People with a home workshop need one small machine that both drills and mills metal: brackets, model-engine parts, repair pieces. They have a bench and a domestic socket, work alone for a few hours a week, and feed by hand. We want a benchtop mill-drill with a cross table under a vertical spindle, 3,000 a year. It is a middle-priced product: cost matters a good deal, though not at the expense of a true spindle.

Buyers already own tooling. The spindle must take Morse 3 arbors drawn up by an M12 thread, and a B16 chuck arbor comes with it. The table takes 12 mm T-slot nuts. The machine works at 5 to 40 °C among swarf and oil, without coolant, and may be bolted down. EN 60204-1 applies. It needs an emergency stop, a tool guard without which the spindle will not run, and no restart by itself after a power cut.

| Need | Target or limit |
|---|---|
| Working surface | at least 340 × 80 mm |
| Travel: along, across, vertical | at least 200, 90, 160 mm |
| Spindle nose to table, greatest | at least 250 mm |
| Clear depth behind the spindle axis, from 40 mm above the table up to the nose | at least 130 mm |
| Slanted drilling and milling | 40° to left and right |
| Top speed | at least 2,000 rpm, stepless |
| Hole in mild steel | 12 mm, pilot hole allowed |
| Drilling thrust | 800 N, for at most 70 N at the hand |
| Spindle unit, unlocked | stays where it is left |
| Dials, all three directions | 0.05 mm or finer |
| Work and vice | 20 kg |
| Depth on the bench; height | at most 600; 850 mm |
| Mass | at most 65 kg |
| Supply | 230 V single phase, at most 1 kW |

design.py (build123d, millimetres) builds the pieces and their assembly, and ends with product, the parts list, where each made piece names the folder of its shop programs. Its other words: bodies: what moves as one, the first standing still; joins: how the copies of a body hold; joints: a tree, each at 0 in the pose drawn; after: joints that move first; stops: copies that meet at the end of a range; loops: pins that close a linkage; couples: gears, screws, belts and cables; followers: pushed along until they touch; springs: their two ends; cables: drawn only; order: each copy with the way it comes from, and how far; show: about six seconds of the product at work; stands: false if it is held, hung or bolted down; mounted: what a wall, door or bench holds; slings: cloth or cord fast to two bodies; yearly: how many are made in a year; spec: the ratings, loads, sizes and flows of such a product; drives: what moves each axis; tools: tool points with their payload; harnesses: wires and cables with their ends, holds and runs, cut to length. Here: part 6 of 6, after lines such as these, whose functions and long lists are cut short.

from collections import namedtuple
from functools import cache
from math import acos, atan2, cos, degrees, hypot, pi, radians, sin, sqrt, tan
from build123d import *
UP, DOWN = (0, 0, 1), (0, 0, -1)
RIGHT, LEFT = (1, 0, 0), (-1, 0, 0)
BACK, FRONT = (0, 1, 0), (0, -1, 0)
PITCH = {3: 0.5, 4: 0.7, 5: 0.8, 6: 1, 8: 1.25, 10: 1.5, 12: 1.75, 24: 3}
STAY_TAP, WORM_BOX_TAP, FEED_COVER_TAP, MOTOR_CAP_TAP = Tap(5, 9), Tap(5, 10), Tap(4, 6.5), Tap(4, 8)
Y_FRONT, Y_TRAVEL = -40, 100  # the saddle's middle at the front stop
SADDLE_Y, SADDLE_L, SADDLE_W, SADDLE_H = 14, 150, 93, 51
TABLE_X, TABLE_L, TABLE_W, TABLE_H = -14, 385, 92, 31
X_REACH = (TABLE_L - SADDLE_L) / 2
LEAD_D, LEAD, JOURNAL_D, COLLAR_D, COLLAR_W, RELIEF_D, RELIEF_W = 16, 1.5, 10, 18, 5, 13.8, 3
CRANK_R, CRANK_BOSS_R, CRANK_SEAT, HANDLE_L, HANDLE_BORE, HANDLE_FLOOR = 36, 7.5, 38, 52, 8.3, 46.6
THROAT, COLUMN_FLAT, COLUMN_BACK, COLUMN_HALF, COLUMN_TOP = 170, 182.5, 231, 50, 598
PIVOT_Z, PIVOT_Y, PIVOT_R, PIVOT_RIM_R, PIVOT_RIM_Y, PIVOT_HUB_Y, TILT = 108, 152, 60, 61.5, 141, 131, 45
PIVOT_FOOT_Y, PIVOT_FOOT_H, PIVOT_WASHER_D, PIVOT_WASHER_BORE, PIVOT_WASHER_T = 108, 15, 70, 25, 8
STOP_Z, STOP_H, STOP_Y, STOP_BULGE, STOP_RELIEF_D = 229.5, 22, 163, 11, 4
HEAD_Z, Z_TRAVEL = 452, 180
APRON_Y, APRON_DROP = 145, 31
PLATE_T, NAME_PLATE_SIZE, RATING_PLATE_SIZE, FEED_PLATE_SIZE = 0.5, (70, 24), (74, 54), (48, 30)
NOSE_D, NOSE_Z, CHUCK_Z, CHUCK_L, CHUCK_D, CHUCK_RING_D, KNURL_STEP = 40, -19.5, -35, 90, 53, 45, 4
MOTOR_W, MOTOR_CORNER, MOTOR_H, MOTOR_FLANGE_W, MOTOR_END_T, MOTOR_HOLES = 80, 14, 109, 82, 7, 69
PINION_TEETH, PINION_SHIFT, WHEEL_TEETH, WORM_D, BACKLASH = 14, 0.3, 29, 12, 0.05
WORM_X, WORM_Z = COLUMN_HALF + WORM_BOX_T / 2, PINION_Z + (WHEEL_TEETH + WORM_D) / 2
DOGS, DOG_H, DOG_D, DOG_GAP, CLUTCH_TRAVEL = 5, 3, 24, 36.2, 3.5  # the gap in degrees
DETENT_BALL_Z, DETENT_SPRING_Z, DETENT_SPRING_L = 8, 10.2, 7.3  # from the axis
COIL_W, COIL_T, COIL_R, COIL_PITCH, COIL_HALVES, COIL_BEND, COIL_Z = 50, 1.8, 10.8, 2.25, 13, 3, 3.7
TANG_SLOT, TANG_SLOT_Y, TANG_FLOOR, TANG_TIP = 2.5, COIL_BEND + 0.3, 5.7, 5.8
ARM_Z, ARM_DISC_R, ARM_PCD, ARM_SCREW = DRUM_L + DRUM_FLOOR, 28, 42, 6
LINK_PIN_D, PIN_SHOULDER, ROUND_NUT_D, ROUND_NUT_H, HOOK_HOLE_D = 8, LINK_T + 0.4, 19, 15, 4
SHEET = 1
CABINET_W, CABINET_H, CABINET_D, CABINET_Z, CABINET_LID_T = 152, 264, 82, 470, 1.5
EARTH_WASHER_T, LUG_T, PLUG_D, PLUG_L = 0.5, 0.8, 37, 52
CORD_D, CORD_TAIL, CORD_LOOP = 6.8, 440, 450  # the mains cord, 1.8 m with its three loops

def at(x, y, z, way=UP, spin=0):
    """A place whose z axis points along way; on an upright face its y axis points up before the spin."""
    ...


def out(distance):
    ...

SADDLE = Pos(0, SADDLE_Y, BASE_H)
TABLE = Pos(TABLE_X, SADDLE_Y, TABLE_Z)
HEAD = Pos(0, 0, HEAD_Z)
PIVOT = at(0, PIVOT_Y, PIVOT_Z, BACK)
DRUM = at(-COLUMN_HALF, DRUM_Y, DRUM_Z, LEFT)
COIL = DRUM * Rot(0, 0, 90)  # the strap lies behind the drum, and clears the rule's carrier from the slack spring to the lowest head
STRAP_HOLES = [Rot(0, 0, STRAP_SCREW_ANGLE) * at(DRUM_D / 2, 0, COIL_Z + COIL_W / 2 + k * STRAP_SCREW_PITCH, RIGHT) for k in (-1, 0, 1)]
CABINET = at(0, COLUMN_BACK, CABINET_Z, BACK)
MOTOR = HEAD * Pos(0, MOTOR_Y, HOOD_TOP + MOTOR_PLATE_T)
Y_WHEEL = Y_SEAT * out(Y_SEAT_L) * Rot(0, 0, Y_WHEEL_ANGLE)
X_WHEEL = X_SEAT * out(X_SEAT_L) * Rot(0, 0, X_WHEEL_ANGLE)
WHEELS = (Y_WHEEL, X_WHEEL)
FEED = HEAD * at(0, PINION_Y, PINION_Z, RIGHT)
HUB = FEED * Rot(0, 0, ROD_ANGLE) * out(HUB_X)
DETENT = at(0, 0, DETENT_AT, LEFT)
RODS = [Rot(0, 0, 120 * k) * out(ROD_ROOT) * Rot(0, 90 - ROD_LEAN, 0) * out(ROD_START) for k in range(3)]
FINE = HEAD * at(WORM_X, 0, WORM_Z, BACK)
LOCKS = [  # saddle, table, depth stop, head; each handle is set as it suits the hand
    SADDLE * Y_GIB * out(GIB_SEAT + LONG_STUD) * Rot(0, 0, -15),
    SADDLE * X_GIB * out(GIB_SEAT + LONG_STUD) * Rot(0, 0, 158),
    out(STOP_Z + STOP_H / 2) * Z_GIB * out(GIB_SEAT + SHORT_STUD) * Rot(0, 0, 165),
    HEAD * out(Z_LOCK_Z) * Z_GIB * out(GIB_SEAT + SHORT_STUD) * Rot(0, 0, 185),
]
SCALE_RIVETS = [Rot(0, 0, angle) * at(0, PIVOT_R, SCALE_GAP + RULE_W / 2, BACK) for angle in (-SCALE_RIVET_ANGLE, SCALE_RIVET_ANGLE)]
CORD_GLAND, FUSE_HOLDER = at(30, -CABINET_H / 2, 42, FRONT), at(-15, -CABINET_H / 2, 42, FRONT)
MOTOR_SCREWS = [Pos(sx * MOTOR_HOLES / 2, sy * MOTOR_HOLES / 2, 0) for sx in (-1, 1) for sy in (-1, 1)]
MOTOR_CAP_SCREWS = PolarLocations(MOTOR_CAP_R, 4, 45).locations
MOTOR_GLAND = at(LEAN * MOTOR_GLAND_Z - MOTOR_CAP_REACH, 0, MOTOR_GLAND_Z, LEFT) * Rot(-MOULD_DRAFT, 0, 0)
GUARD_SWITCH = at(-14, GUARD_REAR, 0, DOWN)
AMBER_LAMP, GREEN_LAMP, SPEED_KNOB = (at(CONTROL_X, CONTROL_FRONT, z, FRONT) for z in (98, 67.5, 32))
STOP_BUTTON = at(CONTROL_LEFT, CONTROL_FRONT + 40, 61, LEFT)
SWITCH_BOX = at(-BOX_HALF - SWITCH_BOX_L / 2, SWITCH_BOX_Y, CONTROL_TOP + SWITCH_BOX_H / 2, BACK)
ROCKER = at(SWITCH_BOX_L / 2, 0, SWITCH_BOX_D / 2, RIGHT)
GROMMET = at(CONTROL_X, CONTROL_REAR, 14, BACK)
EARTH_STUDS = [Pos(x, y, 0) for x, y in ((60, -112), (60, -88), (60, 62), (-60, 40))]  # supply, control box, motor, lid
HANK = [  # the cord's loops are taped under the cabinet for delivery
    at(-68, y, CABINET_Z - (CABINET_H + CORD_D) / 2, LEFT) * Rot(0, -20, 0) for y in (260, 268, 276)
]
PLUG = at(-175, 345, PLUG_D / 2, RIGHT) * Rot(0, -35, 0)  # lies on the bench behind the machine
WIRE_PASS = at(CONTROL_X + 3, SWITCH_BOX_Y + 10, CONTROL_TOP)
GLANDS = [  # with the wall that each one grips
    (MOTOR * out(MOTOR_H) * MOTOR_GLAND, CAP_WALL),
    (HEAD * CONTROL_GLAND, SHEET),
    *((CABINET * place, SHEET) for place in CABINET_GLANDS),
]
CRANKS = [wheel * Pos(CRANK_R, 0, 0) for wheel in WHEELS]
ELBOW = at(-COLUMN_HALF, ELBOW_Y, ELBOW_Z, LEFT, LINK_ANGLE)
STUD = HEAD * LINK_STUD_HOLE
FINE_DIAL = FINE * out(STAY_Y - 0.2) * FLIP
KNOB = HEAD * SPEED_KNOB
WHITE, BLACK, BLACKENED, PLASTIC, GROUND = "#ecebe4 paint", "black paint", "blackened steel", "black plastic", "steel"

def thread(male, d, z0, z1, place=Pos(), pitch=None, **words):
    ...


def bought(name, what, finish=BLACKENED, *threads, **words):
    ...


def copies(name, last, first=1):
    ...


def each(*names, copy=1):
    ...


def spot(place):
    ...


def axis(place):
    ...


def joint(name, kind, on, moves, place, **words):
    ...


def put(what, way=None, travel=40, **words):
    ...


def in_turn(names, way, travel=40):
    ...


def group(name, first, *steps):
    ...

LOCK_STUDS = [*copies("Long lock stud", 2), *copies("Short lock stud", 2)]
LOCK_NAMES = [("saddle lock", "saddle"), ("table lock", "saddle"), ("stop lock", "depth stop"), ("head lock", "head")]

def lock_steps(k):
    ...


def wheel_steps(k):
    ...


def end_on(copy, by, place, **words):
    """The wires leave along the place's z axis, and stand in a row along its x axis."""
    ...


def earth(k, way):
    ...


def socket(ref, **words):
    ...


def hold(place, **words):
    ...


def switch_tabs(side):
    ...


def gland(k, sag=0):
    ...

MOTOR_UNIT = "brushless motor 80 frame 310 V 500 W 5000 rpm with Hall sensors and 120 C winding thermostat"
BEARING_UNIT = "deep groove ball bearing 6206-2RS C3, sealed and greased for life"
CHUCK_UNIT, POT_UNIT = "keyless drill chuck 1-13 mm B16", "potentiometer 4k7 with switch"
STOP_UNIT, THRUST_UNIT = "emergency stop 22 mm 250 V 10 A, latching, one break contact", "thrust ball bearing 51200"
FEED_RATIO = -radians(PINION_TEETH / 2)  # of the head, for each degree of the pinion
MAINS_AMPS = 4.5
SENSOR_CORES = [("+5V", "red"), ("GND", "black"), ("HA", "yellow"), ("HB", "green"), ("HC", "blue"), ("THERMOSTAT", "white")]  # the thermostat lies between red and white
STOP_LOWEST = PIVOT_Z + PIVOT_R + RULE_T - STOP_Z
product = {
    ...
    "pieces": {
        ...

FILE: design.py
        **bought("Motor case", MOTOR_UNIT, "aluminium", *(thread(False, MOTOR_CAP_TAP.size, MOTOR_H, MOTOR_H - MOTOR_CAP_TAP.depth, hole) for hole in MOTOR_CAP_SCREWS),
                 material="aluminium", grams=2400),
        **bought("Motor shaft", MOTOR_UNIT, GROUND, material="steel", grams=47),
        **bought("Release relay", "no-volt release relay G2RL-1A, coil 5 V, contact 250 V 12 A", PLASTIC, material="PBT-GF30", grams=12),
        **bought("Bypass relay", "precharge bypass relay G2RL-1A, coil 5 V, contact 250 V 12 A", PLASTIC, material="PBT-GF30", grams=12),
        **bought("Power module", "IGBT power module STGIPS10C60-H 600 V 10 A", PLASTIC, material="cast epoxy", grams=14),
        **bought("Belt", "toothed belt HTD 335-5M-15", "black rubber", material="rubber", grams=20),
        **bought("Chuck", CHUCK_UNIT, material="steel", grams=800),
        **bought("Chuck nose", CHUCK_UNIT, GROUND, material="steel", grams=150),
        **bought("Spindle bearing inner ring", BEARING_UNIT, GROUND, material="steel", grams=70),
        **bought("Spindle bearing outer ring", BEARING_UNIT, GROUND, material="steel", grams=130),
        **bought("Wave spring", "wave spring washer 51 x 61 x 0.8, 4 waves, 3.6 free, 400 N at 2.5", material="spring steel", grams=5.5),
        **bought("Thrust bearing shaft ring", THRUST_UNIT, GROUND, material="steel", grams=10),
        **bought("Thrust bearing housing ring", THRUST_UNIT, GROUND, material="steel", grams=20),
        **bought("Universal joint", "universal joint DIN 808 10 x 16 x 40", GROUND, material="steel", grams=40),
        **bought("Roll pin", "spring pin ISO 8752 3x16", material="steel", grams=0.5),
        **bought("Worm shim", "shim ring DIN 988 10x16x0.5", GROUND, material="steel", grams=0.5),
        **bought("Dowel", "ISO2338 6x16", GROUND),
        **bought("Tilt pin", "ISO2338 10x20", GROUND),
        **bought("Oiler", "press-in ball oiler DIN 3410 F 6x6", "brass", material="brass", grams=1),
        **bought("Circlip", "circlip DIN 471 12x1", material="spring steel", grams=0.5, flexible=True),
        **bought("Wheel key", "parallel key DIN 6885 A 3x3x18", GROUND, material="steel", grams=1.2),
        **bought("Motor key", "parallel key DIN 6885 A 4x4x18", GROUND, material="steel", grams=2.2),
        **bought("Hub key", "parallel key DIN 6885 A 4x4x18", GROUND, material="steel", grams=2.2),
        **bought("Spindle key", "parallel key DIN 6885 A 8x7x20", GROUND, material="steel", grams=8),
        **bought("Drive rivet", "round head grooved pin ISO 8746 2x4", "chrome", material="steel", grams=0.2),
        **bought("Lock spring", "compression spring 0.8 x 8.6 x 16 free, 4 active coils", material="spring steel", grams=0.6),
        **bought("Detent spring", "compression spring 0.6 x 4.8 x 10 free, 6 coils", material="spring steel", grams=0.2),
        **bought("Detent ball", "BALL 5", GROUND),
        **bought("Bracket washer", "lock washer DIN 127 B10", material="steel", grams=2.5),
        **bought("Amber lamp", "panel lamp M10 LED amber 5 V 0.1 W", "#c79a12 plastic", thread(True, 10, 0, -10, pitch=0.75), material="PC", grams=4),
        **bought("Green lamp", "panel lamp M10 LED green 5 V 0.1 W", "#0a9a78 plastic", thread(True, 10, 0, -10, pitch=0.75), material="PC", grams=4),
        **bought("Potentiometer", POT_UNIT, "zinc steel", thread(True, 10, 0, 7, pitch=0.75), material="steel", grams=18),
        **bought("Potentiometer shaft", POT_UNIT, "aluminium", material="aluminium", grams=2),
        **bought("Speed knob", "push-on knob 20 mm for a 6 mm D shaft", "#3a3c40 plastic", material="ABS", grams=5),
        **bought("Panel nut", "panel nut M10x0.75", "zinc steel", thread(False, 10, 0, 2.5, pitch=0.75), material="steel", grams=1),
        **bought("Stop switch", STOP_UNIT, "yellow plastic", thread(True, 22, 0, -14, pitch=1), material="PA6", grams=30),
        **bought("Stop button", STOP_UNIT, "#e8321e plastic", material="PA6", grams=10),
        **bought("Stop switch nut", "panel nut M22x1", PLASTIC, thread(False, 22, 0, 5, pitch=1), material="PA6", grams=2),
        **bought("Guard switch", "sealed microswitch with long lever and leads, gold contacts, 30 V 0.1 A, V3 size, 0.5 N", PLASTIC, material="PBT-GF30", grams=8),
        **bought("Reversing switch", "SWITCH rocker", PLASTIC),
        **bought("Main switch", "mains rocker switch 22 x 30, two poles, 250 V 16 A, 3 mm contact gap", PLASTIC, material="PA6", grams=14),
        **bought("Conduit gland", "conduit gland M20 for corrugated conduit 18.5", PLASTIC, thread(True, 20, 0, -9, pitch=1.5), material="PA6", grams=14),
        **bought("Gland nut", "gland locknut M20x1.5", PLASTIC, thread(False, 20, 0, 5, pitch=1.5), material="PA6", grams=2),
        **bought("Cord gland", "GLAND M16", PLASTIC),
        **bought("Cord gland nut", "gland locknut M16x1.5", PLASTIC, thread(False, 16, 0, 5, pitch=1.5), material="PA6", grams=1),
        **bought("Fuse holder", "panel fuse holder M12 with fuse 5x20 T6.3A 250 V", PLASTIC, thread(True, 12, 0, -10, pitch=1), material="PBT-GF30", grams=7),
        **bought("Fuse holder nut", "panel nut M12x1", PLASTIC, thread(False, 12, 0, 4, pitch=1), material="PA6", grams=1),
        **bought("Grommet", "strain-relief grommet for an 8 mm hole and a 3 mm lead", PLASTIC, material="PA6", grams=0.6),
        **bought("Mains plug", "moulded mains plug CEE 7/7 250 V 16 A", PLASTIC, material="PVC", grams=45),
        **bought("Earth stud", "STUD M4x12", "zinc steel"),
        **bought("Earth washer", "serrated lock washer DIN 6798 A 4.3", "zinc steel", material="steel", grams=0.15),
        **bought("Bonding washer", "serrated lock washer DIN 6798 A 5.3", "zinc steel", material="steel", grams=0.3),
        **bought("Control box washer", "serrated lock washer DIN 6798 A 3.2", "zinc steel", material="steel", grams=0.06),
        **bought("Earth nut", "ISO4032 M4", "zinc steel"),
        **bought("Gib screw", "ISO4026 M6x25"),
        **bought("Head gib screw", "ISO4026 M6x20"),
        **bought("Feed nut screw", "ISO4026 M6x16"),
        **bought("Spindle nut screw", "set screw M6x6 with brass pad", BLACKENED, thread(True, 6, 0, -6), material="steel", grams=0.8),
        **bought("Detent screw", "ISO4026 M6x5"),
        **bought("Pulley screw", "ISO4026 M4x6"),
        **bought("Knob screw", "ISO4026 M4x8"),
        **bought("Gib nut", "ISO4032 M6"),
        **bought("Handle nut", "ISO4032 M6"),
        **bought("Link nut", "ISO4032 M6"),
        **bought("Clinch nut", "CLINCH M3", "zinc steel"),
        **bought("Wheel nut", "ISO4035 M8"),
        **bought("Wheel jam nut", "ISO4035 M8"),
        **bought("Dome nut", "DIN1587 M10"),
        **bought("Pivot nut", "ISO4032 M24"),
        **bought("Motor washer", "ISO7089 M5"),
        **bought("Wheel washer", "ISO7089 M8"),
        **bought("Thrust washer", "ISO7089 M10"),
        **bought("Arm washer", "small washer ISO 7092 10.5x18x1.6", material="steel", grams=2),
        **bought("Drum bush", "PTFE-lined wrapped bush ISO 3547 12x14x15", "bronze", material="steel", grams=4),
        **bought("Arm screw", "ISO4762 M6x10"),
        **bought("Strap screw", "ISO7380 M4x5"),
        **bought("Strap washer", "ISO7089 M4"),
        **bought("Bracket bolt", "ISO4762 M10x30"),
        **bought("Head bolt", "ISO4762 M8x45"),
        **bought("Belt cover screw", "ISO4762 M6x20"),
        **bought("Seat screw", "ISO4762 M6x20"),
        **bought("Table end screw", "ISO4762 M6x16"),
        **bought("Top stop screw", "ISO10642 M6x20"),
        **bought("Feed bracket screw", "ISO7380 M5x30"),
        **bought("Worm box screw", "ISO4762 M5x20"),
        **bought("Motor plate screw", "ISO4762 M5x16"),
        **bought("Motor screw", "ISO4762 M5x12"),
        **bought("Guard screw", "ISO4762 M5x8", "zinc steel"),
        **bought("Switch box screw", "ISO4762 M4x8"),
        **bought("Rack screw", "low head cap screw DIN 7984 M6x16", BLACKENED, thread(True, 6, 0, -16), material="steel", grams=4.5),
        **bought("Bearing cover screw", "ISO10642 M4x12"),
        **bought("Column cap screw", "ISO10642 M4x10"),
        **bought("Cabinet screw", "ISO7045 M5x8", "zinc steel"),
        **bought("Control plate screw", "ISO7045 M5x16", "zinc steel"),
        **bought("Strip screw", "ISO7045 M4x8"),
        **bought("Carrier screw", "ISO7045 M4x8"),
        **bought("Hatch screw", "ISO7045 M4x8"),
        **bought("Feed cover screw", "ISO7045 M4x6"),
        **bought("Motor cap screw", "ISO4762 M4x40"),
        **bought("Motor guard screw", "ISO7045 M4x6"),
        **bought("Guard switch screw", "ISO7045 M3x16", "zinc steel"),
        **bought("Pointer screw", "ISO7045 M3x6"),
        **bought("Control box screw", "ISO7045 M3x6", "zinc steel"),
        **bought("Cabinet lid screw", "ISO7045 M3x6", "zinc steel"),
        **bought("Board screw", "ISO7045 M3x6", "zinc steel"),
        **bought("Module screw", "ISO7045 M3x10", "zinc steel"),
        **bought("Standoff", "STANDOFF M3x10", "zinc steel"),
        **bought("Switch lid screw", "TAPPING 2.9x9.5"),
    },
    "bodies": {
        "base": ["Base-1"],
        "saddle": [*each("Saddle", "Saddle gib", "Table gib", "Saddle nut", "Table nut", "Table pointer", "Pointer screw"), *copies("Gib screw", 6), *copies("Gib nut", 6),
                   *copies("Feed nut screw", 2), *copies("Oiler", 2), *copies("Cover strip", 3, 2), *copies("Strip screw", 6, 3)],
        "table": [*each("Table", "Table bracket", "Table end plate", "Table rule"), *copies("Table end screw", 4), *copies("Thrust bearing housing ring", 2), *copies("Drive rivet", 2)],
        "y handwheel": each("Saddle lead screw", "Thrust washer", "Wheel key", "Wheel hub", "Handwheel", "Wheel washer", "Wheel nut", "Wheel jam nut", "Handle screw", "Handle nut"),
        "x handwheel": ["Table lead screw-1", *copies("Thrust bearing shaft ring", 2),
                        *each("Wheel key", "Wheel hub", "Handwheel", "Wheel washer", "Wheel nut", "Wheel jam nut", "Handle screw", "Handle nut", copy=2)],
        "y handle": ["Wheel handle-1"],
        "x handle": ["Wheel handle-2"],
        "y dial": each("Feed dial", "Dial leaf spring"),
        "x dial": each("Feed dial", "Dial leaf spring", copy=2),
        "pivot nut": ["Pivot nut-1"],
        "column": [*each("Column", "Column cap", "Tilt pin", "Tilt scale", "Rack", "Top stop", "Top stop screw", "Rule carrier", "Head rule", "Balance shaft", "Round nut", "Balance spring",
                         "Arm washer", "Dome nut", "Cabinet", "Cabinet lid", "Drive board", "Release relay", "Bypass relay", "Power module", "Heat sink",
                         "Cord gland", "Cord gland nut", "Fuse holder", "Fuse holder nut", "Main switch"),
                   *copies("Column cap screw", 2), *copies("Drive rivet", 8, 5), *copies("Rack screw", 4), *copies("Carrier screw", 3), *copies("Cabinet screw", 4),
                   *copies("Bonding washer", 4), *copies("Standoff", 6), *copies("Board screw", 8), *copies("Module screw", 2), *copies("Cabinet lid screw", 4),
                   *copies("Conduit gland", 4, 3), *copies("Gland nut", 4, 3), *copies("Clinch nut", 8, 5), "Dowel-5",
                   *(copy for k in (1, 2, 3, 4, 6) for copy in each("Earth stud", "Earth washer", "Earth nut", copy=k))],
        "depth stop": each("Depth stop", "Stop gib"),
        "head": [*each("Carriage", "Head gib", "Head pointer", "Spindle box", "Name plate", "Rating plate", "Feed plate", "Link stud", "Belt", "Belt cover", "Spindle cap",
                       "Motor plate", "Motor case", "Motor cap", "Motor guard", "Worm box", "Fine feed bracket", "Fine feed cover", "Chuck guard", "Guard switch", "Control plate",
                       "Control box", "Fascia", "Amber lamp", "Green lamp", "Potentiometer", "Stop switch", "Stop switch nut", "Switch box", "Switch box lid", "Reversing switch"),
                 *each("Wave spring", "Control spacer", "Belt hatch"), *copies("Hatch screw", 2),
                 "Link pin-2", "Pointer screw-2", *copies("Head gib screw", 4), *copies("Gib nut", 10, 7), *copies("Head bolt", 4), *copies("Spindle bearing outer ring", 2),
                 *copies("Bearing cover", 2), *copies("Bearing cover screw", 6), *copies("Belt cover screw", 4), *copies("Motor washer", 4), *copies("Motor plate screw", 4),
                 *copies("Motor screw", 4), *copies("Motor cap screw", 4), *copies("Motor guard screw", 2), *copies("Worm box screw", 2), *copies("Feed bracket screw", 2), *copies("Feed cover screw", 2),
                 *copies("Guard screw", 2), *copies("Guard switch screw", 2), *copies("Control plate screw", 3), *copies("Control box screw", 4), *copies("Panel nut", 3),
                 *copies("Switch box screw", 2), *copies("Switch lid screw", 2), *copies("Conduit gland", 2), *copies("Gland nut", 2), "Grommet-1",
                 *each("Earth stud", "Earth washer", "Earth nut", copy=5), *copies("Clinch nut", 4), *copies("Control box washer", 4), *copies("Dowel", 4, 3), *copies("Oiler", 5, 4)],
        "spindle": [*each("Spindle", "Spindle sleeve", "Spindle spacer", "Spindle key", "Spindle pulley", "Spindle nut", "Spindle nut screw", "Drawbar", "Drawbar bush", "Arbor", "Chuck", "Chuck nose"),
                    *copies("Spindle bearing inner ring", 2)],
        "rotor": each("Motor shaft", "Motor key", "Motor pulley", "Pulley screw"),
        "pinion": [*each("Pinion shaft", "Hub key"), *copies("Circlip", 2)],
        "hub": [*each("Feed hub", "Detent spring", "Detent screw"), *copies("Feed rod", 3), *copies("Feed grip", 3)],
        "detent": ["Detent ball-1"],
        "worm wheel": ["Worm wheel-1"],
        "worm": [*each("Worm", "Worm sleeve", "Worm shim", "Universal joint", "Fine feed shaft", "Fine feed knob", "Knob screw"), *copies("Roll pin", 2)],
        "fine dial": ["Fine feed dial-1", "Dial leaf spring-3"],
        "arm": [*each("Balance arm", "Spring drum", "Drum ring", "Drum bush", "Link pin", "Link nut"), *copies("Arm screw", 2), *copies("Strap washer", 3), *copies("Strap screw", 3)],
        "link": ["Balance link-1"],
        **{name: [LOCK_STUDS[k], *each("Lock handle", "Lock spring", "Lock screw", copy=k + 1)] for k, (name, on) in enumerate(LOCK_NAMES)},
        "speed knob": each("Potentiometer shaft", "Speed knob"),
        "stop button": ["Stop button-1"],
    },
    "joins": [
        *([f"Drive rivet-{2 * k + j}", holder, "press"] for k, holder in enumerate(each("Table", "Pivot bracket", "Column", "Rule carrier")) for j in (1, 2)),
        ["Pivot stud-1", "Pivot bracket-1", "press"],
        ["Index ring-1", "Screw seat-1", "press"],
        ["Tilt pin-1", "Column-1", "press"],
        *([dowel, holder, "press"] for dowel, holder in zip(copies("Dowel", 5), each("Base", "Base", "Spindle box", "Spindle box", "Column"))),
        *([oiler, holder, "press"] for oiler, holder in zip(copies("Oiler", 5), each("Saddle", "Saddle", "Screw seat", "Carriage", "Carriage"))),
        *([*each("Handwheel", "Wheel hub", copy=k), "overmould"] for k in (1, 2)),
        *([ring, "Spindle-1", "press"] for ring in copies("Spindle bearing inner ring", 2)),
        *([pin, "Universal joint-1", "press"] for pin in copies("Roll pin", 2)),
        # standoffs, clinch nuts and earth studs are self-clinching: the sheet flows into a groove under a knurl
        *([post, "Cabinet-1", "press"] for post in copies("Standoff", 6) + copies("Earth stud", 4)),
        *([nut, "Control plate-1", "press"] for nut in copies("Clinch nut", 4)),
        *([part, "Cabinet lid-1", "press"] for part in (*copies("Clinch nut", 8, 5), "Earth stud-6")),
        ["Earth stud-5", "Control box-1", "press"],
        *([part, "Drive board-1", "solder"] for part in each("Release relay", "Bypass relay", "Power module")),
        ["Grommet-1", "Control box-1", "snap"],
        ["Drum bush-1", "Spring drum-1", "press"],
        ["Arbor-1", "Spindle-1", "press"],  # this and the next are self-holding tapers that are knocked loose for a change of tool
        ["Chuck-1", "Arbor-1", "press"],
        ["Spindle cap-1", "Belt cover-1", "snap"],  # it lets go at a pull of about 30 N
        ["Speed knob-1", "Potentiometer shaft-1", "press"],
        ["Reversing switch-1", "Switch box-1", "snap"],
        ["Main switch-1", "Cabinet-1", "snap"],
        ["Name plate-1", "Spindle box-1", "glue"],
        ["Rating plate-1", "Spindle box-1", "glue"],
        ["Feed plate-1", "Carriage-1", "glue"],
        ["Fascia-1", "Control box-1", "glue"],
    ],
    "joints": [
        joint("y axis", "slide", "base", "saddle", SADDLE * at(0, 0, 0, BACK), range=[Y_FRONT - SADDLE_Y, Y_FRONT + Y_TRAVEL - SADDLE_Y], after={"saddle lock": 30}),
        joint("x axis", "slide", "saddle", "table", TABLE * at(0, 0, 0, RIGHT), range=[-X_REACH - TABLE_X, X_REACH - TABLE_X], after={"table lock": 30}),
        joint("y handwheel", "hinge", "base", "y handwheel", Y_WHEEL),
        joint("x handwheel", "hinge", "table", "x handwheel", X_WHEEL),
        *(joint(f"{name} handle", "hinge", f"{name} handwheel", f"{name} handle", crank * out(CRANK_SEAT)) for name, crank in zip("yx", CRANKS)),
        *(joint(f"{name} dial", "hinge", f"{name} handwheel", f"{name} dial", WHEELS[k], holds_by=each("Dial leaf spring", "Wheel hub", copy=k + 1)) for k, name in enumerate("yx")),
        # a quarter turn frees the column; turned further, the nut comes off
        joint("pivot nut", "screw", "base", "pivot nut", PIVOT * out(COLUMN_BACK - PIVOT_Y + PIVOT_WASHER_T), pitch=PITCH[24], range=[0, 90]),
        joint("tilt", "hinge", "base", "column", PIVOT, range=[-TILT, TILT], after={"pivot nut": 30}, holds_by=each("Pivot washer", "Column")),
        joint("depth stop", "slide", "column", "depth stop", at(0, THROAT, STOP_Z), range=[STOP_LOWEST, HEAD_Z - APRON_DROP - STOP_Z - STOP_H],
              after={"stop lock": 30}, holds_by=each("Stop gib", "Column")),
        # the spring carries the head within 46 N upright and 88 N at full tilt, and the gib, set to drag 100 N, holds the rest; the range is the rated travel, and the depth stop can be set lower
        joint("z axis", "slide", "column", "head", at(0, THROAT, HEAD_Z), range=[-Z_TRAVEL, 0],
              after={"head lock": 30, "stop lock": 30, "depth stop": HEAD_Z - APRON_DROP - Z_TRAVEL - STOP_Z - STOP_H}, holds_by=each("Head gib", "Column")),
        joint("feed", "hinge", "head", "pinion", FEED, holds_by=each("Head gib", "Column")),  # held through the rack by what holds the head
        joint("clutch", "slide", "pinion", "hub", HUB, range=[-CLUTCH_TRAVEL, 0], holds_by=each("Detent ball", "Pinion shaft")),
        joint("detent", "slide", "hub", "detent", HUB * DETENT * out(DETENT_BALL_Z), range=[0, 1]),
        joint("worm wheel", "hinge", "head", "worm wheel", FEED * out(WORM_X)),
        joint("fine feed", "hinge", "head", "worm", FINE),
        joint("fine dial", "hinge", "worm", "fine dial", FINE_DIAL, holds_by=["Dial leaf spring-3", "Fine feed knob-1"]),
        joint("spindle", "hinge", "head", "spindle", HEAD),
        joint("motor", "hinge", "head", "rotor", MOTOR),
        joint("balance arm", "hinge", "column", "arm", DRUM * out(ARM_Z)),
        joint("balance link", "hinge", "arm", "link", ELBOW * out(ARM_Z)),
        # an eighth of a turn frees a gib; the studs screw right out, and each handle lifts against its spring to be set anew
        *(joint(name, "screw", on, name, LOCKS[k], pitch=PITCH[6], range=[0, 45]) for k, (name, on) in enumerate(LOCK_NAMES)),
        joint("speed", "hinge", "head", "speed knob", KNOB, range=[-270, 0]),

        joint("emergency stop", "slide", "head", "stop button", HEAD * STOP_BUTTON, range=[-4, 0]),
    ],
    "stops": [
        {"joint": "y axis", "at": Y_FRONT - SADDLE_Y, "between": each("Saddle nut", "Base")},
        {"joint": "y axis", "at": Y_FRONT + Y_TRAVEL - SADDLE_Y, "between": each("Saddle nut", "Base")},
        {"joint": "x axis", "at": -X_REACH - TABLE_X, "between": each("Table bracket", "Saddle")},
        {"joint": "x axis", "at": X_REACH - TABLE_X, "between": each("Table end plate", "Saddle")},
        {"joint": "z axis", "at": 0, "between": each("Carriage", "Top stop")},
        {"joint": "z axis", "at": -Z_TRAVEL, "between": each("Carriage", "Depth stop")},
        *({"joint": "tilt", "at": side * TILT, "between": each("Tilt pin", "Pivot bracket")} for side in (-1, 1)),
        {"joint": "clutch", "at": 0, "between": ["Feed hub-1", "Circlip-2"]},
        {"joint": "clutch", "at": -CLUTCH_TRAVEL, "between": each("Feed hub", "Worm wheel")},
    ],
    "loops": [{"between": ["link", "head"], "at": spot(STUD * out(ARM_Z - PIN_SHOULDER / 2)), "axis": list(LEFT)}],
    "couples": [
        {"follows": "y axis", "drive": "y handwheel", "ratio": -LEAD / 360, "left": True, "between": each("Saddle nut", "Saddle lead screw")},
        {"follows": "x axis", "drive": "x handwheel", "ratio": LEAD / 360, "between": each("Table nut", "Table lead screw")},
        {"follows": "z axis", "drive": "feed", "ratio": FEED_RATIO, "between": each("Rack", "Pinion shaft")},
        {"follows": "worm wheel", "drive": "fine feed", "ratio": 1 / WHEEL_TEETH, "between": each("Worm wheel", "Worm")},
        {"follows": "motor", "drive": "spindle", "between": each("Motor pulley", "Spindle pulley"), "belt": "Belt-1"},
    ],
    "followers": [{"joint": "detent", "between": each("Detent ball", "Pinion shaft"), "toward": -1}],
    "springs": [
        {"copy": "Balance spring-1", "from": ["column", spot(COIL * Pos(TANG_TIP, COIL_BEND, COIL_Z + COIL_W / 2))], "to": ["arm", spot(COIL * STRAP_HOLES[1])]},
        {"copy": "Detent spring-1", "from": ["hub", spot(HUB * DETENT * out(DETENT_SPRING_Z + DETENT_SPRING_L))], "to": ["detent", spot(HUB * DETENT * out(DETENT_SPRING_Z))]},
    ],
    # the pleated rubber covers are fast at both ends and fold; they are no stops
    "slings": [["Front way cover-1", "base", "saddle"], ["Rear way cover-1", "base", "saddle"]],
    # Supply: 230 V, 4.5 A at full load, by the cord and the two-pole main switch; live goes on through the T6.3A fuse and, in the lower conduit, the stop switch to the drive board.
    # There a no-volt release relay fills the 325 V link through 47 ohms, 7 A at most, which a second relay then bypasses; a restart needs the speed knob turned off first.
    # The motor's thermostat and the guard switch lie in turn in the +5 V lead of the release relay's coil, so an earth fault on their wires drops it.
    # When that coil is dead, the bridge is held off and the link falls under 60 V in 4 s; a contact that sticks lights the amber lamp and bars the next start.
    # Motor: three phases of 2.5 A (held to 3.7 A) from the board's bridge, earth, and a screened cable for Hall sensors and thermostat, in the upper conduit.
    # Guard switch, potentiometer, reversing switch and both lamps: the board's 5 V, isolated from the mains and earthed, 0.1 A, on 600 V wire in the lower conduit.
    # Earth: the cord's core has its own stud in the cabinet; wires go on to lid, motor and control box, and toothed washers bond column and head.
    "harnesses": [
        {
            "name": "Motor",
            "after": "Board screw-1",
            "ends": {  # the plugs go on after the leads are drawn through the conduit
                "phases": socket("J2", fitted_in_place=True),
                "sensors": socket("J3", fitted_in_place=True),
                "earth": earth(3, DOWN),
                "motor": end_on("Motor case-1", "lead", MOTOR * at(2, 0, MOTOR_H, UP, 90), pitch=2.5),
                "cap": hold(GLANDS[0][0] * at(0, 0, -14, DOWN), by="strip", body="head"),
                "fork": hold(GLANDS[2][0] * at(0, 0, -28, DOWN), by="strip", body="column"),
            },
            "holds": {"motor gland": gland(1, sag=10), "cabinet gland": gland(3)},
            "runs": [
                ["motor", 42, "cap", 38, "motor gland"],
                {"via": ["motor gland", 560, [-177, 108, 700], [-236, 126, 661], [-269, 152, 622], [-279, 205, 578], [-227, 258, 520], "cabinet gland"], "cover": "conduit 14"},
                ["cabinet gland", 52, "fork", 150, [-60, 285, 505], [-62, 285, 555], [-40, 288, 568], "phases"],
                ["fork", 65, "sensors"],
                ["fork", 75, "earth"],
            ],
            "cables": [{"kind": "6x0.14 screened robot cable 600 V", "d": 5.4, "from": "fork", "to": "cap",
                        "cores": [*([net, f"{k}", f"{k}", colour, 0.12] for k, (net, colour) in enumerate(SENSOR_CORES, 1)), ["GND", "7", "7", "screen", 0]]}],
            "wires": [
                *([net, f"phases.{k}", f"motor.{k}", f"0.75 mm2 {colour} silicone", 2.5] for k, (net, colour) in enumerate(zip("UVW", ("brown", "black", "grey")), 1)),
                *([net, *pins, f"AWG26 {colour} PTFE 600 V", 0.12]
                  for k, (net, colour) in enumerate(SENSOR_CORES, 1) for pins in ((f"sensors.{k}", f"fork.{k}"), (f"cap.{k}", f"motor.{k + 3}"))),
                ["GND", "sensors.7", "fork.7", "AWG22 grey PTFE 600 V"],  # the screen's tail
                ["PE", "earth.1", "motor.10", "0.75 mm2 green-yellow silicone"],
            ],
        },
        {
            "name": "Control",
            "after": "Board screw-1",
            "ends": {
                "board": socket("J4", fitted_in_place=True),
                "live": socket("J1"),
                "fuse": end_on("Fuse holder-1", "solder", CABINET * FUSE_HOLDER * at(5, 0, -22, RIGHT)),
                "earth": earth(2, UP),
                "box earth": earth(5, UP),
                "stop": end_on("Stop switch-1", "screw", HEAD * STOP_BUTTON * at(0, 0, -34, DOWN), pitch=10),
                "speed": end_on("Potentiometer-1", "solder", KNOB * at(0, 0, -SHEET - 16, DOWN), pitch=4),
                "amber": end_on("Amber lamp-1", "solder", HEAD * AMBER_LAMP * at(0, 0, PLATE_T - 24, DOWN), pitch=5),
                "green": end_on("Green lamp-1", "solder", HEAD * GREEN_LAMP * at(0, 1.4, PLATE_T - 22, BACK), pitch=5),
                "reverse": end_on("Reversing switch-1", "solder", HEAD * SWITCH_BOX * ROCKER * at(0, 0, -17, DOWN), pitch=7),
                "guard": end_on("Guard switch-1", "lead", HEAD * GUARD_SWITCH * at(-27.8, -12, 5, LEFT), pitch=3),
            },
            "holds": {"box gland": gland(2), "cabinet gland": gland(4), "fork": hold(GLANDS[3][0] * out(-28)), "box fork": hold(GLANDS[1][0] * out(-24)),
                      "grommet": hold(HEAD * GROMMET * out(-SHEET), by="Grommet-1")},
            "runs": [
                {"via": ["box gland", 400, [-110, 135, 550], [-185, 175, 525], [-215, 235, 465], [-165, 270, 428], "cabinet gland"], "cover": "conduit 14"},
                *({"via": via, "cover": "sleeve"} for via in (["cabinet gland", 53, "fork"], ["fork", 110, "live"], ["fork", 105, "fuse"], ["box gland", 49, "box fork"])),
                ["fork", 40, "board"],
                ["fork", 75, "earth"],
                *(["box fork", length, name] for name, length in (("box earth", 70), ("stop", 70), ("speed", 100), ("amber", 60), ("green", 75))),
                ["box fork", 110, spot(HEAD * WIRE_PASS), "reverse"],
                {"via": ["box fork", 95, "grommet", 55, "guard"], "cover": "sleeve"},
            ],
            "wires": [
                ["L_FUSED", "fuse.1", "stop.1", "0.75 mm2 brown flex", MAINS_AMPS],
                ["L_SWITCHED", "stop.2", "live.2", "0.75 mm2 black flex", MAINS_AMPS],
                ["PE", "earth.1", "box earth.1", "0.75 mm2 green-yellow flex"],
                *([net, f"board.{k}", pin, f"AWG24 {colour} PTFE flex 600 V", 0.1] for k, (net, pin, colour) in enumerate((
                    ("+5V", "speed.1", "red"), ("SPEED", "speed.2", "white"), ("GND", "speed.3", "grey"), ("RUN", "speed.4", "orange"), ("GND", "speed.5", "black"),
                    ("FAULT", "amber.1", "yellow"), ("POWER", "green.1", "green"), ("REVERSE", "reverse.1", "violet"),
                    ("THERMOSTAT", "guard.1", "pink"), ("GUARD", "guard.2", "blue")), 1)),
                *(["GND", a, b, "AWG24 black PTFE flex 600 V", 0.1] for a, b in (("speed.5", "green.2"), ("green.2", "amber.2"), ("amber.2", "reverse.2"))),
            ],
        },
        {
            "name": "Mains",
            "after": "Board screw-1",
            "ends": {
                "plug": end_on("Mains plug-1", "mould", PLUG * out(PLUG_L)),
                "strip": hold(CABINET * CORD_GLAND * at(0, 0, -16, DOWN), by="strip", body="column"),
                "switch": switch_tabs(-1),
                "earth": earth(1, RIGHT),
            },
            "holds": {"gland": hold(CABINET * CORD_GLAND * out(15), by="Cord gland-1"),
                      **{f"hank {k}": hold(place, by="tape", on="Cabinet-1") for k, place in enumerate(HANK, 1)}},
            "runs": [
                ["plug", CORD_TAIL, [-60, 280, 30], [0, 275, 150], [-15, 250, 295], "hank 1"],
                *([f"hank {k}", CORD_LOOP, *(spot(place * Pos(0, -drop, side)) for drop, side in ((70, 50), (160, 0), (70, -45))), end]
                  for k, (place, end) in enumerate(zip(HANK, ("hank 2", "hank 3", "gland")), 1)),
                ["gland", 31, "strip"],
                *(["strip", length, name] for name, length in (("switch", 45), ("earth", 112))),
            ],
            "cables": [{"kind": "3x1 cable", "d": CORD_D, "from": "plug", "to": "strip",
                        "cores": [["L", "1", "1", "brown", MAINS_AMPS], ["N", "2", "2", "blue", MAINS_AMPS], ["PE", "3", "3", "green-yellow", 0]]}],
            "wires": [["L", "strip.1", "switch.1", "1 mm2 brown", MAINS_AMPS], ["N", "strip.2", "switch.2", "1 mm2 blue", MAINS_AMPS], ["PE", "strip.3", "earth.1", "1 mm2 green-yellow"]],
        },
        {
            "name": "Switched mains",
            "after": "Main switch-1",
            "ends": {"switch": switch_tabs(1), "fuse": end_on("Fuse holder-1", "solder", CABINET * FUSE_HOLDER * at(0, 0, -28, DOWN)), "neutral": socket("J1")},
            "runs": [["switch", 80, "fuse"], ["switch", 100, "neutral"]],
            "wires": [["L_MAIN", "switch.1", "fuse.1", "1 mm2 brown", MAINS_AMPS], ["N", "switch.2", "neutral.1", "1 mm2 blue", MAINS_AMPS]],
        },
        {
            "name": "Lid earth",
            "after": "Board screw-1",
            "ends": {"cabinet": earth(4, DOWN), "lid": earth(6, DOWN)},
            "runs": [["cabinet", 170, spot(CABINET * EARTH_STUDS[3] * Pos(0, -80, CABINET_D / 2)), "lid"]],
            "wires": [["PE", "cabinet.1", "lid.1", "1 mm2 green-yellow flex"]],
        },
    ],
    # 500 W at 5000 rpm is 0.95 N m, doubled by the belt
    "drives": [{"joint": "spindle", "by": each("Motor case", "Motor shaft"), "rated": 1.9, "peak": 2.8, "speed": 15000, "brake": False}],
    "tools": [
        {"on": "Table-1", "at": spot(TABLE * out(TABLE_H)), "payload_kg": 20},
        {"on": "Chuck nose-1", "at": spot(HEAD * out(CHUCK_Z - CHUCK_L)), "payload_kg": 0.5},
    ],
    "stands": False,
    "mounted": ["Base-1"],
    # the motor's, pulley's, knob's, link's, spring's, detent's and handles' screws and the feed rods go in with threadlocker
    "order": [
        put("Base-1"),
        put("Saddle-1", FRONT, 170), put("Saddle gib-1", FRONT, 170), put("Saddle nut-1", DOWN, 45), put("Feed nut screw-1", FRONT),
        put(copies("Gib screw", 2), RIGHT), put(copies("Gib nut", 2), RIGHT), put(copies("Oiler", 2), LEFT), *lock_steps(1),
        put("Saddle lead screw-1", FRONT, 170), *in_turn(["Screw seat-1", copies("Seat screw", 2), "Index ring-1", "Thrust washer-1"], FRONT, 90), put("Oiler-3", LEFT),
        put("Front way cover-1", UP), put("Cover strip-2", UP), put(copies("Strip screw", 4, 3), FRONT, 10), *in_turn(["Cover strip-1", copies("Strip screw", 2)], UP),
        *wheel_steps(1),
        group("pivot", "Pivot bracket-1", put("Pivot stud-1", FRONT, 150), *in_turn(["Tilt pointer-1", copies("Drive rivet", 4, 3)], UP)),
        *in_turn([copies("Dowel", 2), "@pivot", copies("Bracket washer", 3), copies("Bracket bolt", 3)], UP, 110),
        put("Rear way cover-1", UP, 90), put(copies("Cover strip", 4, 3), RIGHT, 160), put(copies("Strip screw", 6, 5), BACK, 10), put(copies("Strip screw", 8, 7), FRONT, 10),
        put("Table nut-1", UP), put("Feed nut screw-2", RIGHT),
        put("Table-1", LEFT, 280), put("Table gib-1", RIGHT, 270),
        *in_turn([copies("Gib screw", 6, 3), copies("Gib nut", 6, 3), "Table rule-1", copies("Drive rivet", 2), "Table pointer-1", "Pointer screw-1"], FRONT), *lock_steps(2),
        put("Table lead screw-1", RIGHT, 310),
        *in_turn([*each("Thrust bearing shaft ring", "Thrust bearing housing ring", "Table bracket"), copies("Table end screw", 2),
                  *each("Thrust bearing housing ring", "Thrust bearing shaft ring", copy=2)], RIGHT, 80),
        *wheel_steps(2),
        *in_turn(["Table end plate-1", copies("Table end screw", 4, 3)], LEFT),
        group("column", "Column-1", *in_turn(["Rack-1", copies("Rack screw", 4), "Tilt pin-1", "Tilt scale-1"], FRONT),
              *(put(f"Drive rivet-{5 + k}", axis(PIVOT * hole), 10) for k, hole in enumerate(SCALE_RIVETS)),
              *in_turn(["Rule carrier-1", copies("Carrier screw", 3)], LEFT), *in_turn(["Head rule-1", copies("Drive rivet", 8, 7)], FRONT)),
        *in_turn(["@column", "Pivot washer-1", "Pivot nut-1"], BACK, 125),
        *in_turn(each("Depth stop", "Stop gib"), UP, 380), *lock_steps(3),
        group("spindle", "Spindle-1", put(each("Spindle bearing inner ring", "Spindle bearing outer ring"), UP, 170), put("Spindle sleeve-1", UP, 170)),
        group("head", "Spindle box-1", put("@spindle", DOWN, 175), put("Wave spring-1", UP, 85), put(each("Spindle bearing inner ring", "Spindle bearing outer ring", copy=2), UP, 85),
              *in_turn(["Bearing cover-1", copies("Bearing cover screw", 3)], DOWN),
              *in_turn(["Bearing cover-2", copies("Bearing cover screw", 6, 4), "Spindle spacer-1"], UP, 70), put("Spindle key-1", RIGHT),
              *in_turn(each("Spindle pulley", "Spindle nut"), UP, 60), put("Spindle nut screw-1", FRONT),
              *in_turn([copies("Dowel", 4, 3), "Carriage-1", copies("Head bolt", 4)], BACK, 110), put(copies("Oiler", 5, 4), LEFT)),
        *in_turn(["@head", "Head gib-1"], UP, 190), put(copies("Head gib screw", 4), RIGHT), put(copies("Gib nut", 10, 7), RIGHT), *lock_steps(4),
        *in_turn(each("Top stop", "Top stop screw"), FRONT), *in_turn(["Column cap-1", copies("Column cap screw", 2)], UP),
        put("Pinion shaft-1", RIGHT, 115), *in_turn(each("Circlip", "Head pointer"), LEFT), put("Pointer screw-2", LEFT),
        group("fine feed", "Worm box-1", put("Worm-1", BACK, 135), put("Worm wheel-1", LEFT, 30, lead=pi * WHEEL_TEETH * WORM_D, at=spot(FEED)),
              *in_turn(each("Worm sleeve", "Worm shim", "Universal joint", "Fine feed shaft"), FRONT, 70), put(copies("Roll pin", 2), RIGHT), put("Fine feed bracket-1", FRONT, 60)),
        put("@fine feed", RIGHT, 70), put([*copies("Worm box screw", 2), *copies("Feed bracket screw", 2)], RIGHT),
        group("fine dial", "Fine feed dial-1", put("Dial leaf spring-3", FRONT, 20)),
        *in_turn(["@fine dial", "Fine feed knob-1"], FRONT), put("Knob screw-1", RIGHT),
        put("Fine feed cover-1", RIGHT), put(copies("Feed cover screw", 2), DOWN),
        put("Hub key-1", axis(HUB * at(0, 0, 0, RIGHT)), 15), *in_turn(["Feed hub-1", "Circlip-2"], RIGHT),
        *in_turn(each("Detent ball", "Detent spring", "Detent screw"), axis(HUB * DETENT), 25),
        *(step for k, place in enumerate(RODS) for step in in_turn(each("Feed rod", "Feed grip", copy=k + 1), axis(HUB * place))),
        put("Dowel-5", LEFT), put("Balance shaft-1", LEFT, 125), put("Round nut-1", RIGHT),
        group("drum", "Spring drum-1", put("Drum bush-1", LEFT)),
        *in_turn(each("Drum ring", "Balance spring", "Link stud", "Balance link"), LEFT, 80), put("Link pin-2", LEFT),
        put("@drum", LEFT, 90), *in_turn([copies("Strap washer", 3), copies("Strap screw", 3)], axis(COIL * STRAP_HOLES[0])),
        *in_turn(each("Balance arm", "Arm washer", "Dome nut"), LEFT, 90), put("Link pin-1", RIGHT, 20), put("Link nut-1", LEFT),
        # the linkage is closed with the spring slack; a ring spanner then winds the drum by the preload, and holds it while the screws go in
        put(copies("Arm screw", 2), LEFT),
        *in_turn(["Belt-1", "Belt cover-1", copies("Belt cover screw", 4)], UP, 60),
        group("motor cap", "Motor cap-1", put("Gland nut-1", DOWN), put("Conduit gland-1", axis(MOTOR_GLAND))),
        group("motor", each("Motor case", "Motor shaft"), put("Motor plate-1", DOWN),
              *(put(name, path=[[0, 0, 14], spot(hole)]) for name, hole in zip(copies("Motor screw", 4), MOTOR_SCREWS)),
              put("Motor key-1", RIGHT), put("Motor pulley-1", DOWN), put("Pulley screw-1", BACK)),
        # the pulley goes down into the slack belt, which a finger lifts through the hatch; the motor is then drawn back with 100 N and screwed down
        *in_turn(["@motor", copies("Motor washer", 4), copies("Motor plate screw", 4)], UP, 50),
        *in_turn(["Motor guard-1", copies("Motor guard screw", 2)], UP, 120), *in_turn(["@motor cap", copies("Motor cap screw", 4)], UP, 50),
        group("control plate", "Control plate-1", put(copies("Clinch nut", 2), UP), put(copies("Clinch nut", 4, 3), FRONT)),
        *in_turn(["Guard switch-1", copies("Guard switch screw", 2)], DOWN), *in_turn(["Control spacer-1", "@control plate", copies("Control plate screw", 3)], LEFT),
        group("cabinet", "Cabinet-1", put(copies("Standoff", 6) + copies("Earth stud", 4), FRONT), put(copies("Conduit gland", 4, 3), LEFT), put(copies("Gland nut", 4, 3), RIGHT, 15),
              put(each("Cord gland", "Fuse holder"), DOWN), put(each("Cord gland nut", "Fuse holder nut"), UP)),
        group("power stage", "Heat sink-1", *in_turn(["Power module-1", copies("Module screw", 2)], FRONT)),
        group("drive", "Drive board-1", *in_turn([each("Release relay", "Bypass relay"), "@power stage"], BACK), put(copies("Board screw", 8, 7), FRONT)),
        put("Mains plug-1", UP),  # it comes moulded on the cord
        *in_turn(["@cabinet", copies("Bonding washer", 4), copies("Cabinet screw", 4), copies("Earth washer", 4), "@drive", copies("Board screw", 6), copies("Earth nut", 4)], BACK, 90),
        put("Main switch-1", LEFT),
        group("controls", "Control box-1", put("Earth stud-5", BACK), put("Grommet-1", BACK, 10), put("Fascia-1", FRONT), put(each("Amber lamp", "Green lamp"), FRONT),
              put(copies("Panel nut", 2), BACK, 26), put(each("Potentiometer", "Potentiometer shaft"), BACK, 20), *in_turn(["Panel nut-3", "Speed knob-1"], FRONT),
              put(each("Stop switch", "Stop button"), LEFT), put("Stop switch nut-1", RIGHT, 70), put("Conduit gland-2", BACK),
              *in_turn(["Gland nut-2", "Earth washer-5", "Earth nut-5"], FRONT, 12)),
        put("@controls", LEFT, 70), *in_turn([copies("Control box washer", 2), copies("Control box screw", 2)], DOWN),
        *in_turn([copies("Control box washer", 4, 3), copies("Control box screw", 4, 3)], BACK, 15),
        put("Switch box-1", LEFT, 70), put(copies("Switch box screw", 2), path=[[-12, 0, 0], [0, 40, 0]]), put("Reversing switch-1", LEFT),
        group("cabinet lid", "Cabinet lid-1", put(copies("Clinch nut", 6, 5), RIGHT), put(copies("Clinch nut", 8, 7), UP), put("Earth stud-6", BACK),
              *in_turn(each("Earth washer", "Earth nut", copy=6), FRONT)),
        *in_turn(["Switch box lid-1", copies("Switch lid screw", 2), "@cabinet lid"], BACK),
        put(copies("Cabinet lid screw", 2), LEFT), put(copies("Cabinet lid screw", 4, 3), DOWN), *in_turn(["Belt hatch-1", copies("Hatch screw", 2)], LEFT),
        put("Arbor-1", DOWN, 90), *in_turn(each("Drawbar bush", "Drawbar", "Spindle cap"), UP, 130), put(each("Chuck", "Chuck nose"), DOWN),
        *in_turn(["Chuck guard-1", copies("Guard screw", 2)], FRONT, 110), put("Name plate-1", FRONT, 5), put(each("Rating plate", "Feed plate"), RIGHT, 10),
    ],
    "show": [
        {"move": {"saddle lock": 30, "table lock": 30, "head lock": 30, "speed": -150, "clutch": -CLUTCH_TRAVEL}, "seconds": 0.4},
        {"move": {"spindle": -540, "fine feed": 720, "feed": 720 / WHEEL_TEETH}, "seconds": 0.7, "steady": True},
        {"move": {"spindle": -720, "clutch": 0}, "seconds": 0.2, "steady": True},
        {"move": {"spindle": -1620, "feed": -130 / FEED_RATIO}, "seconds": 1.2, "steady": True},
        {"move": {"spindle": -2700, "x handwheel": 60 * 360, "y handwheel": 20 * 360}, "seconds": 1.4, "steady": True},
        {"move": {"spindle": -3600, "feed": 0, "x handwheel": 0, "y handwheel": 0}, "seconds": 1.2, "steady": True},
        {"move": {"speed": 0, "pivot nut": 30}, "seconds": 0.2},
        {"move": {"tilt": 25}, "seconds": 0.7},
        {"move": {"tilt": 0}, "seconds": 0.7},
    ],
    "spec": {
        "grams": 50000,
        "size": [None, None, 760],
        "volts": 230,
        "watts": 750,
        "mates": [["Spindle-1", "MT3 socket"], ["Arbor-1", "MT3 shank"], ["Arbor-1", "B16 arbor"], ["Table-1", "T-slot 12"]],
        "work": [  # for one turn of each
            {"drive": "x handwheel", "by": "hand", "out": "x axis", "travel": LEAD, "newtons": 500},
            {"drive": "y handwheel", "by": "hand", "out": "y axis", "travel": LEAD, "newtons": 500},
            {"drive": "feed", "by": "hand", "out": "z axis", "travel": pi * PINION_TEETH, "newtons": 800},
        ],
        "loads": [{"on": "Spindle-1", "newtons": 800, "way": list(UP), "at": spot(HEAD * out(NOSE_Z))}, {"joint": "spindle", "newton_metres": 2.8}],
    },
}
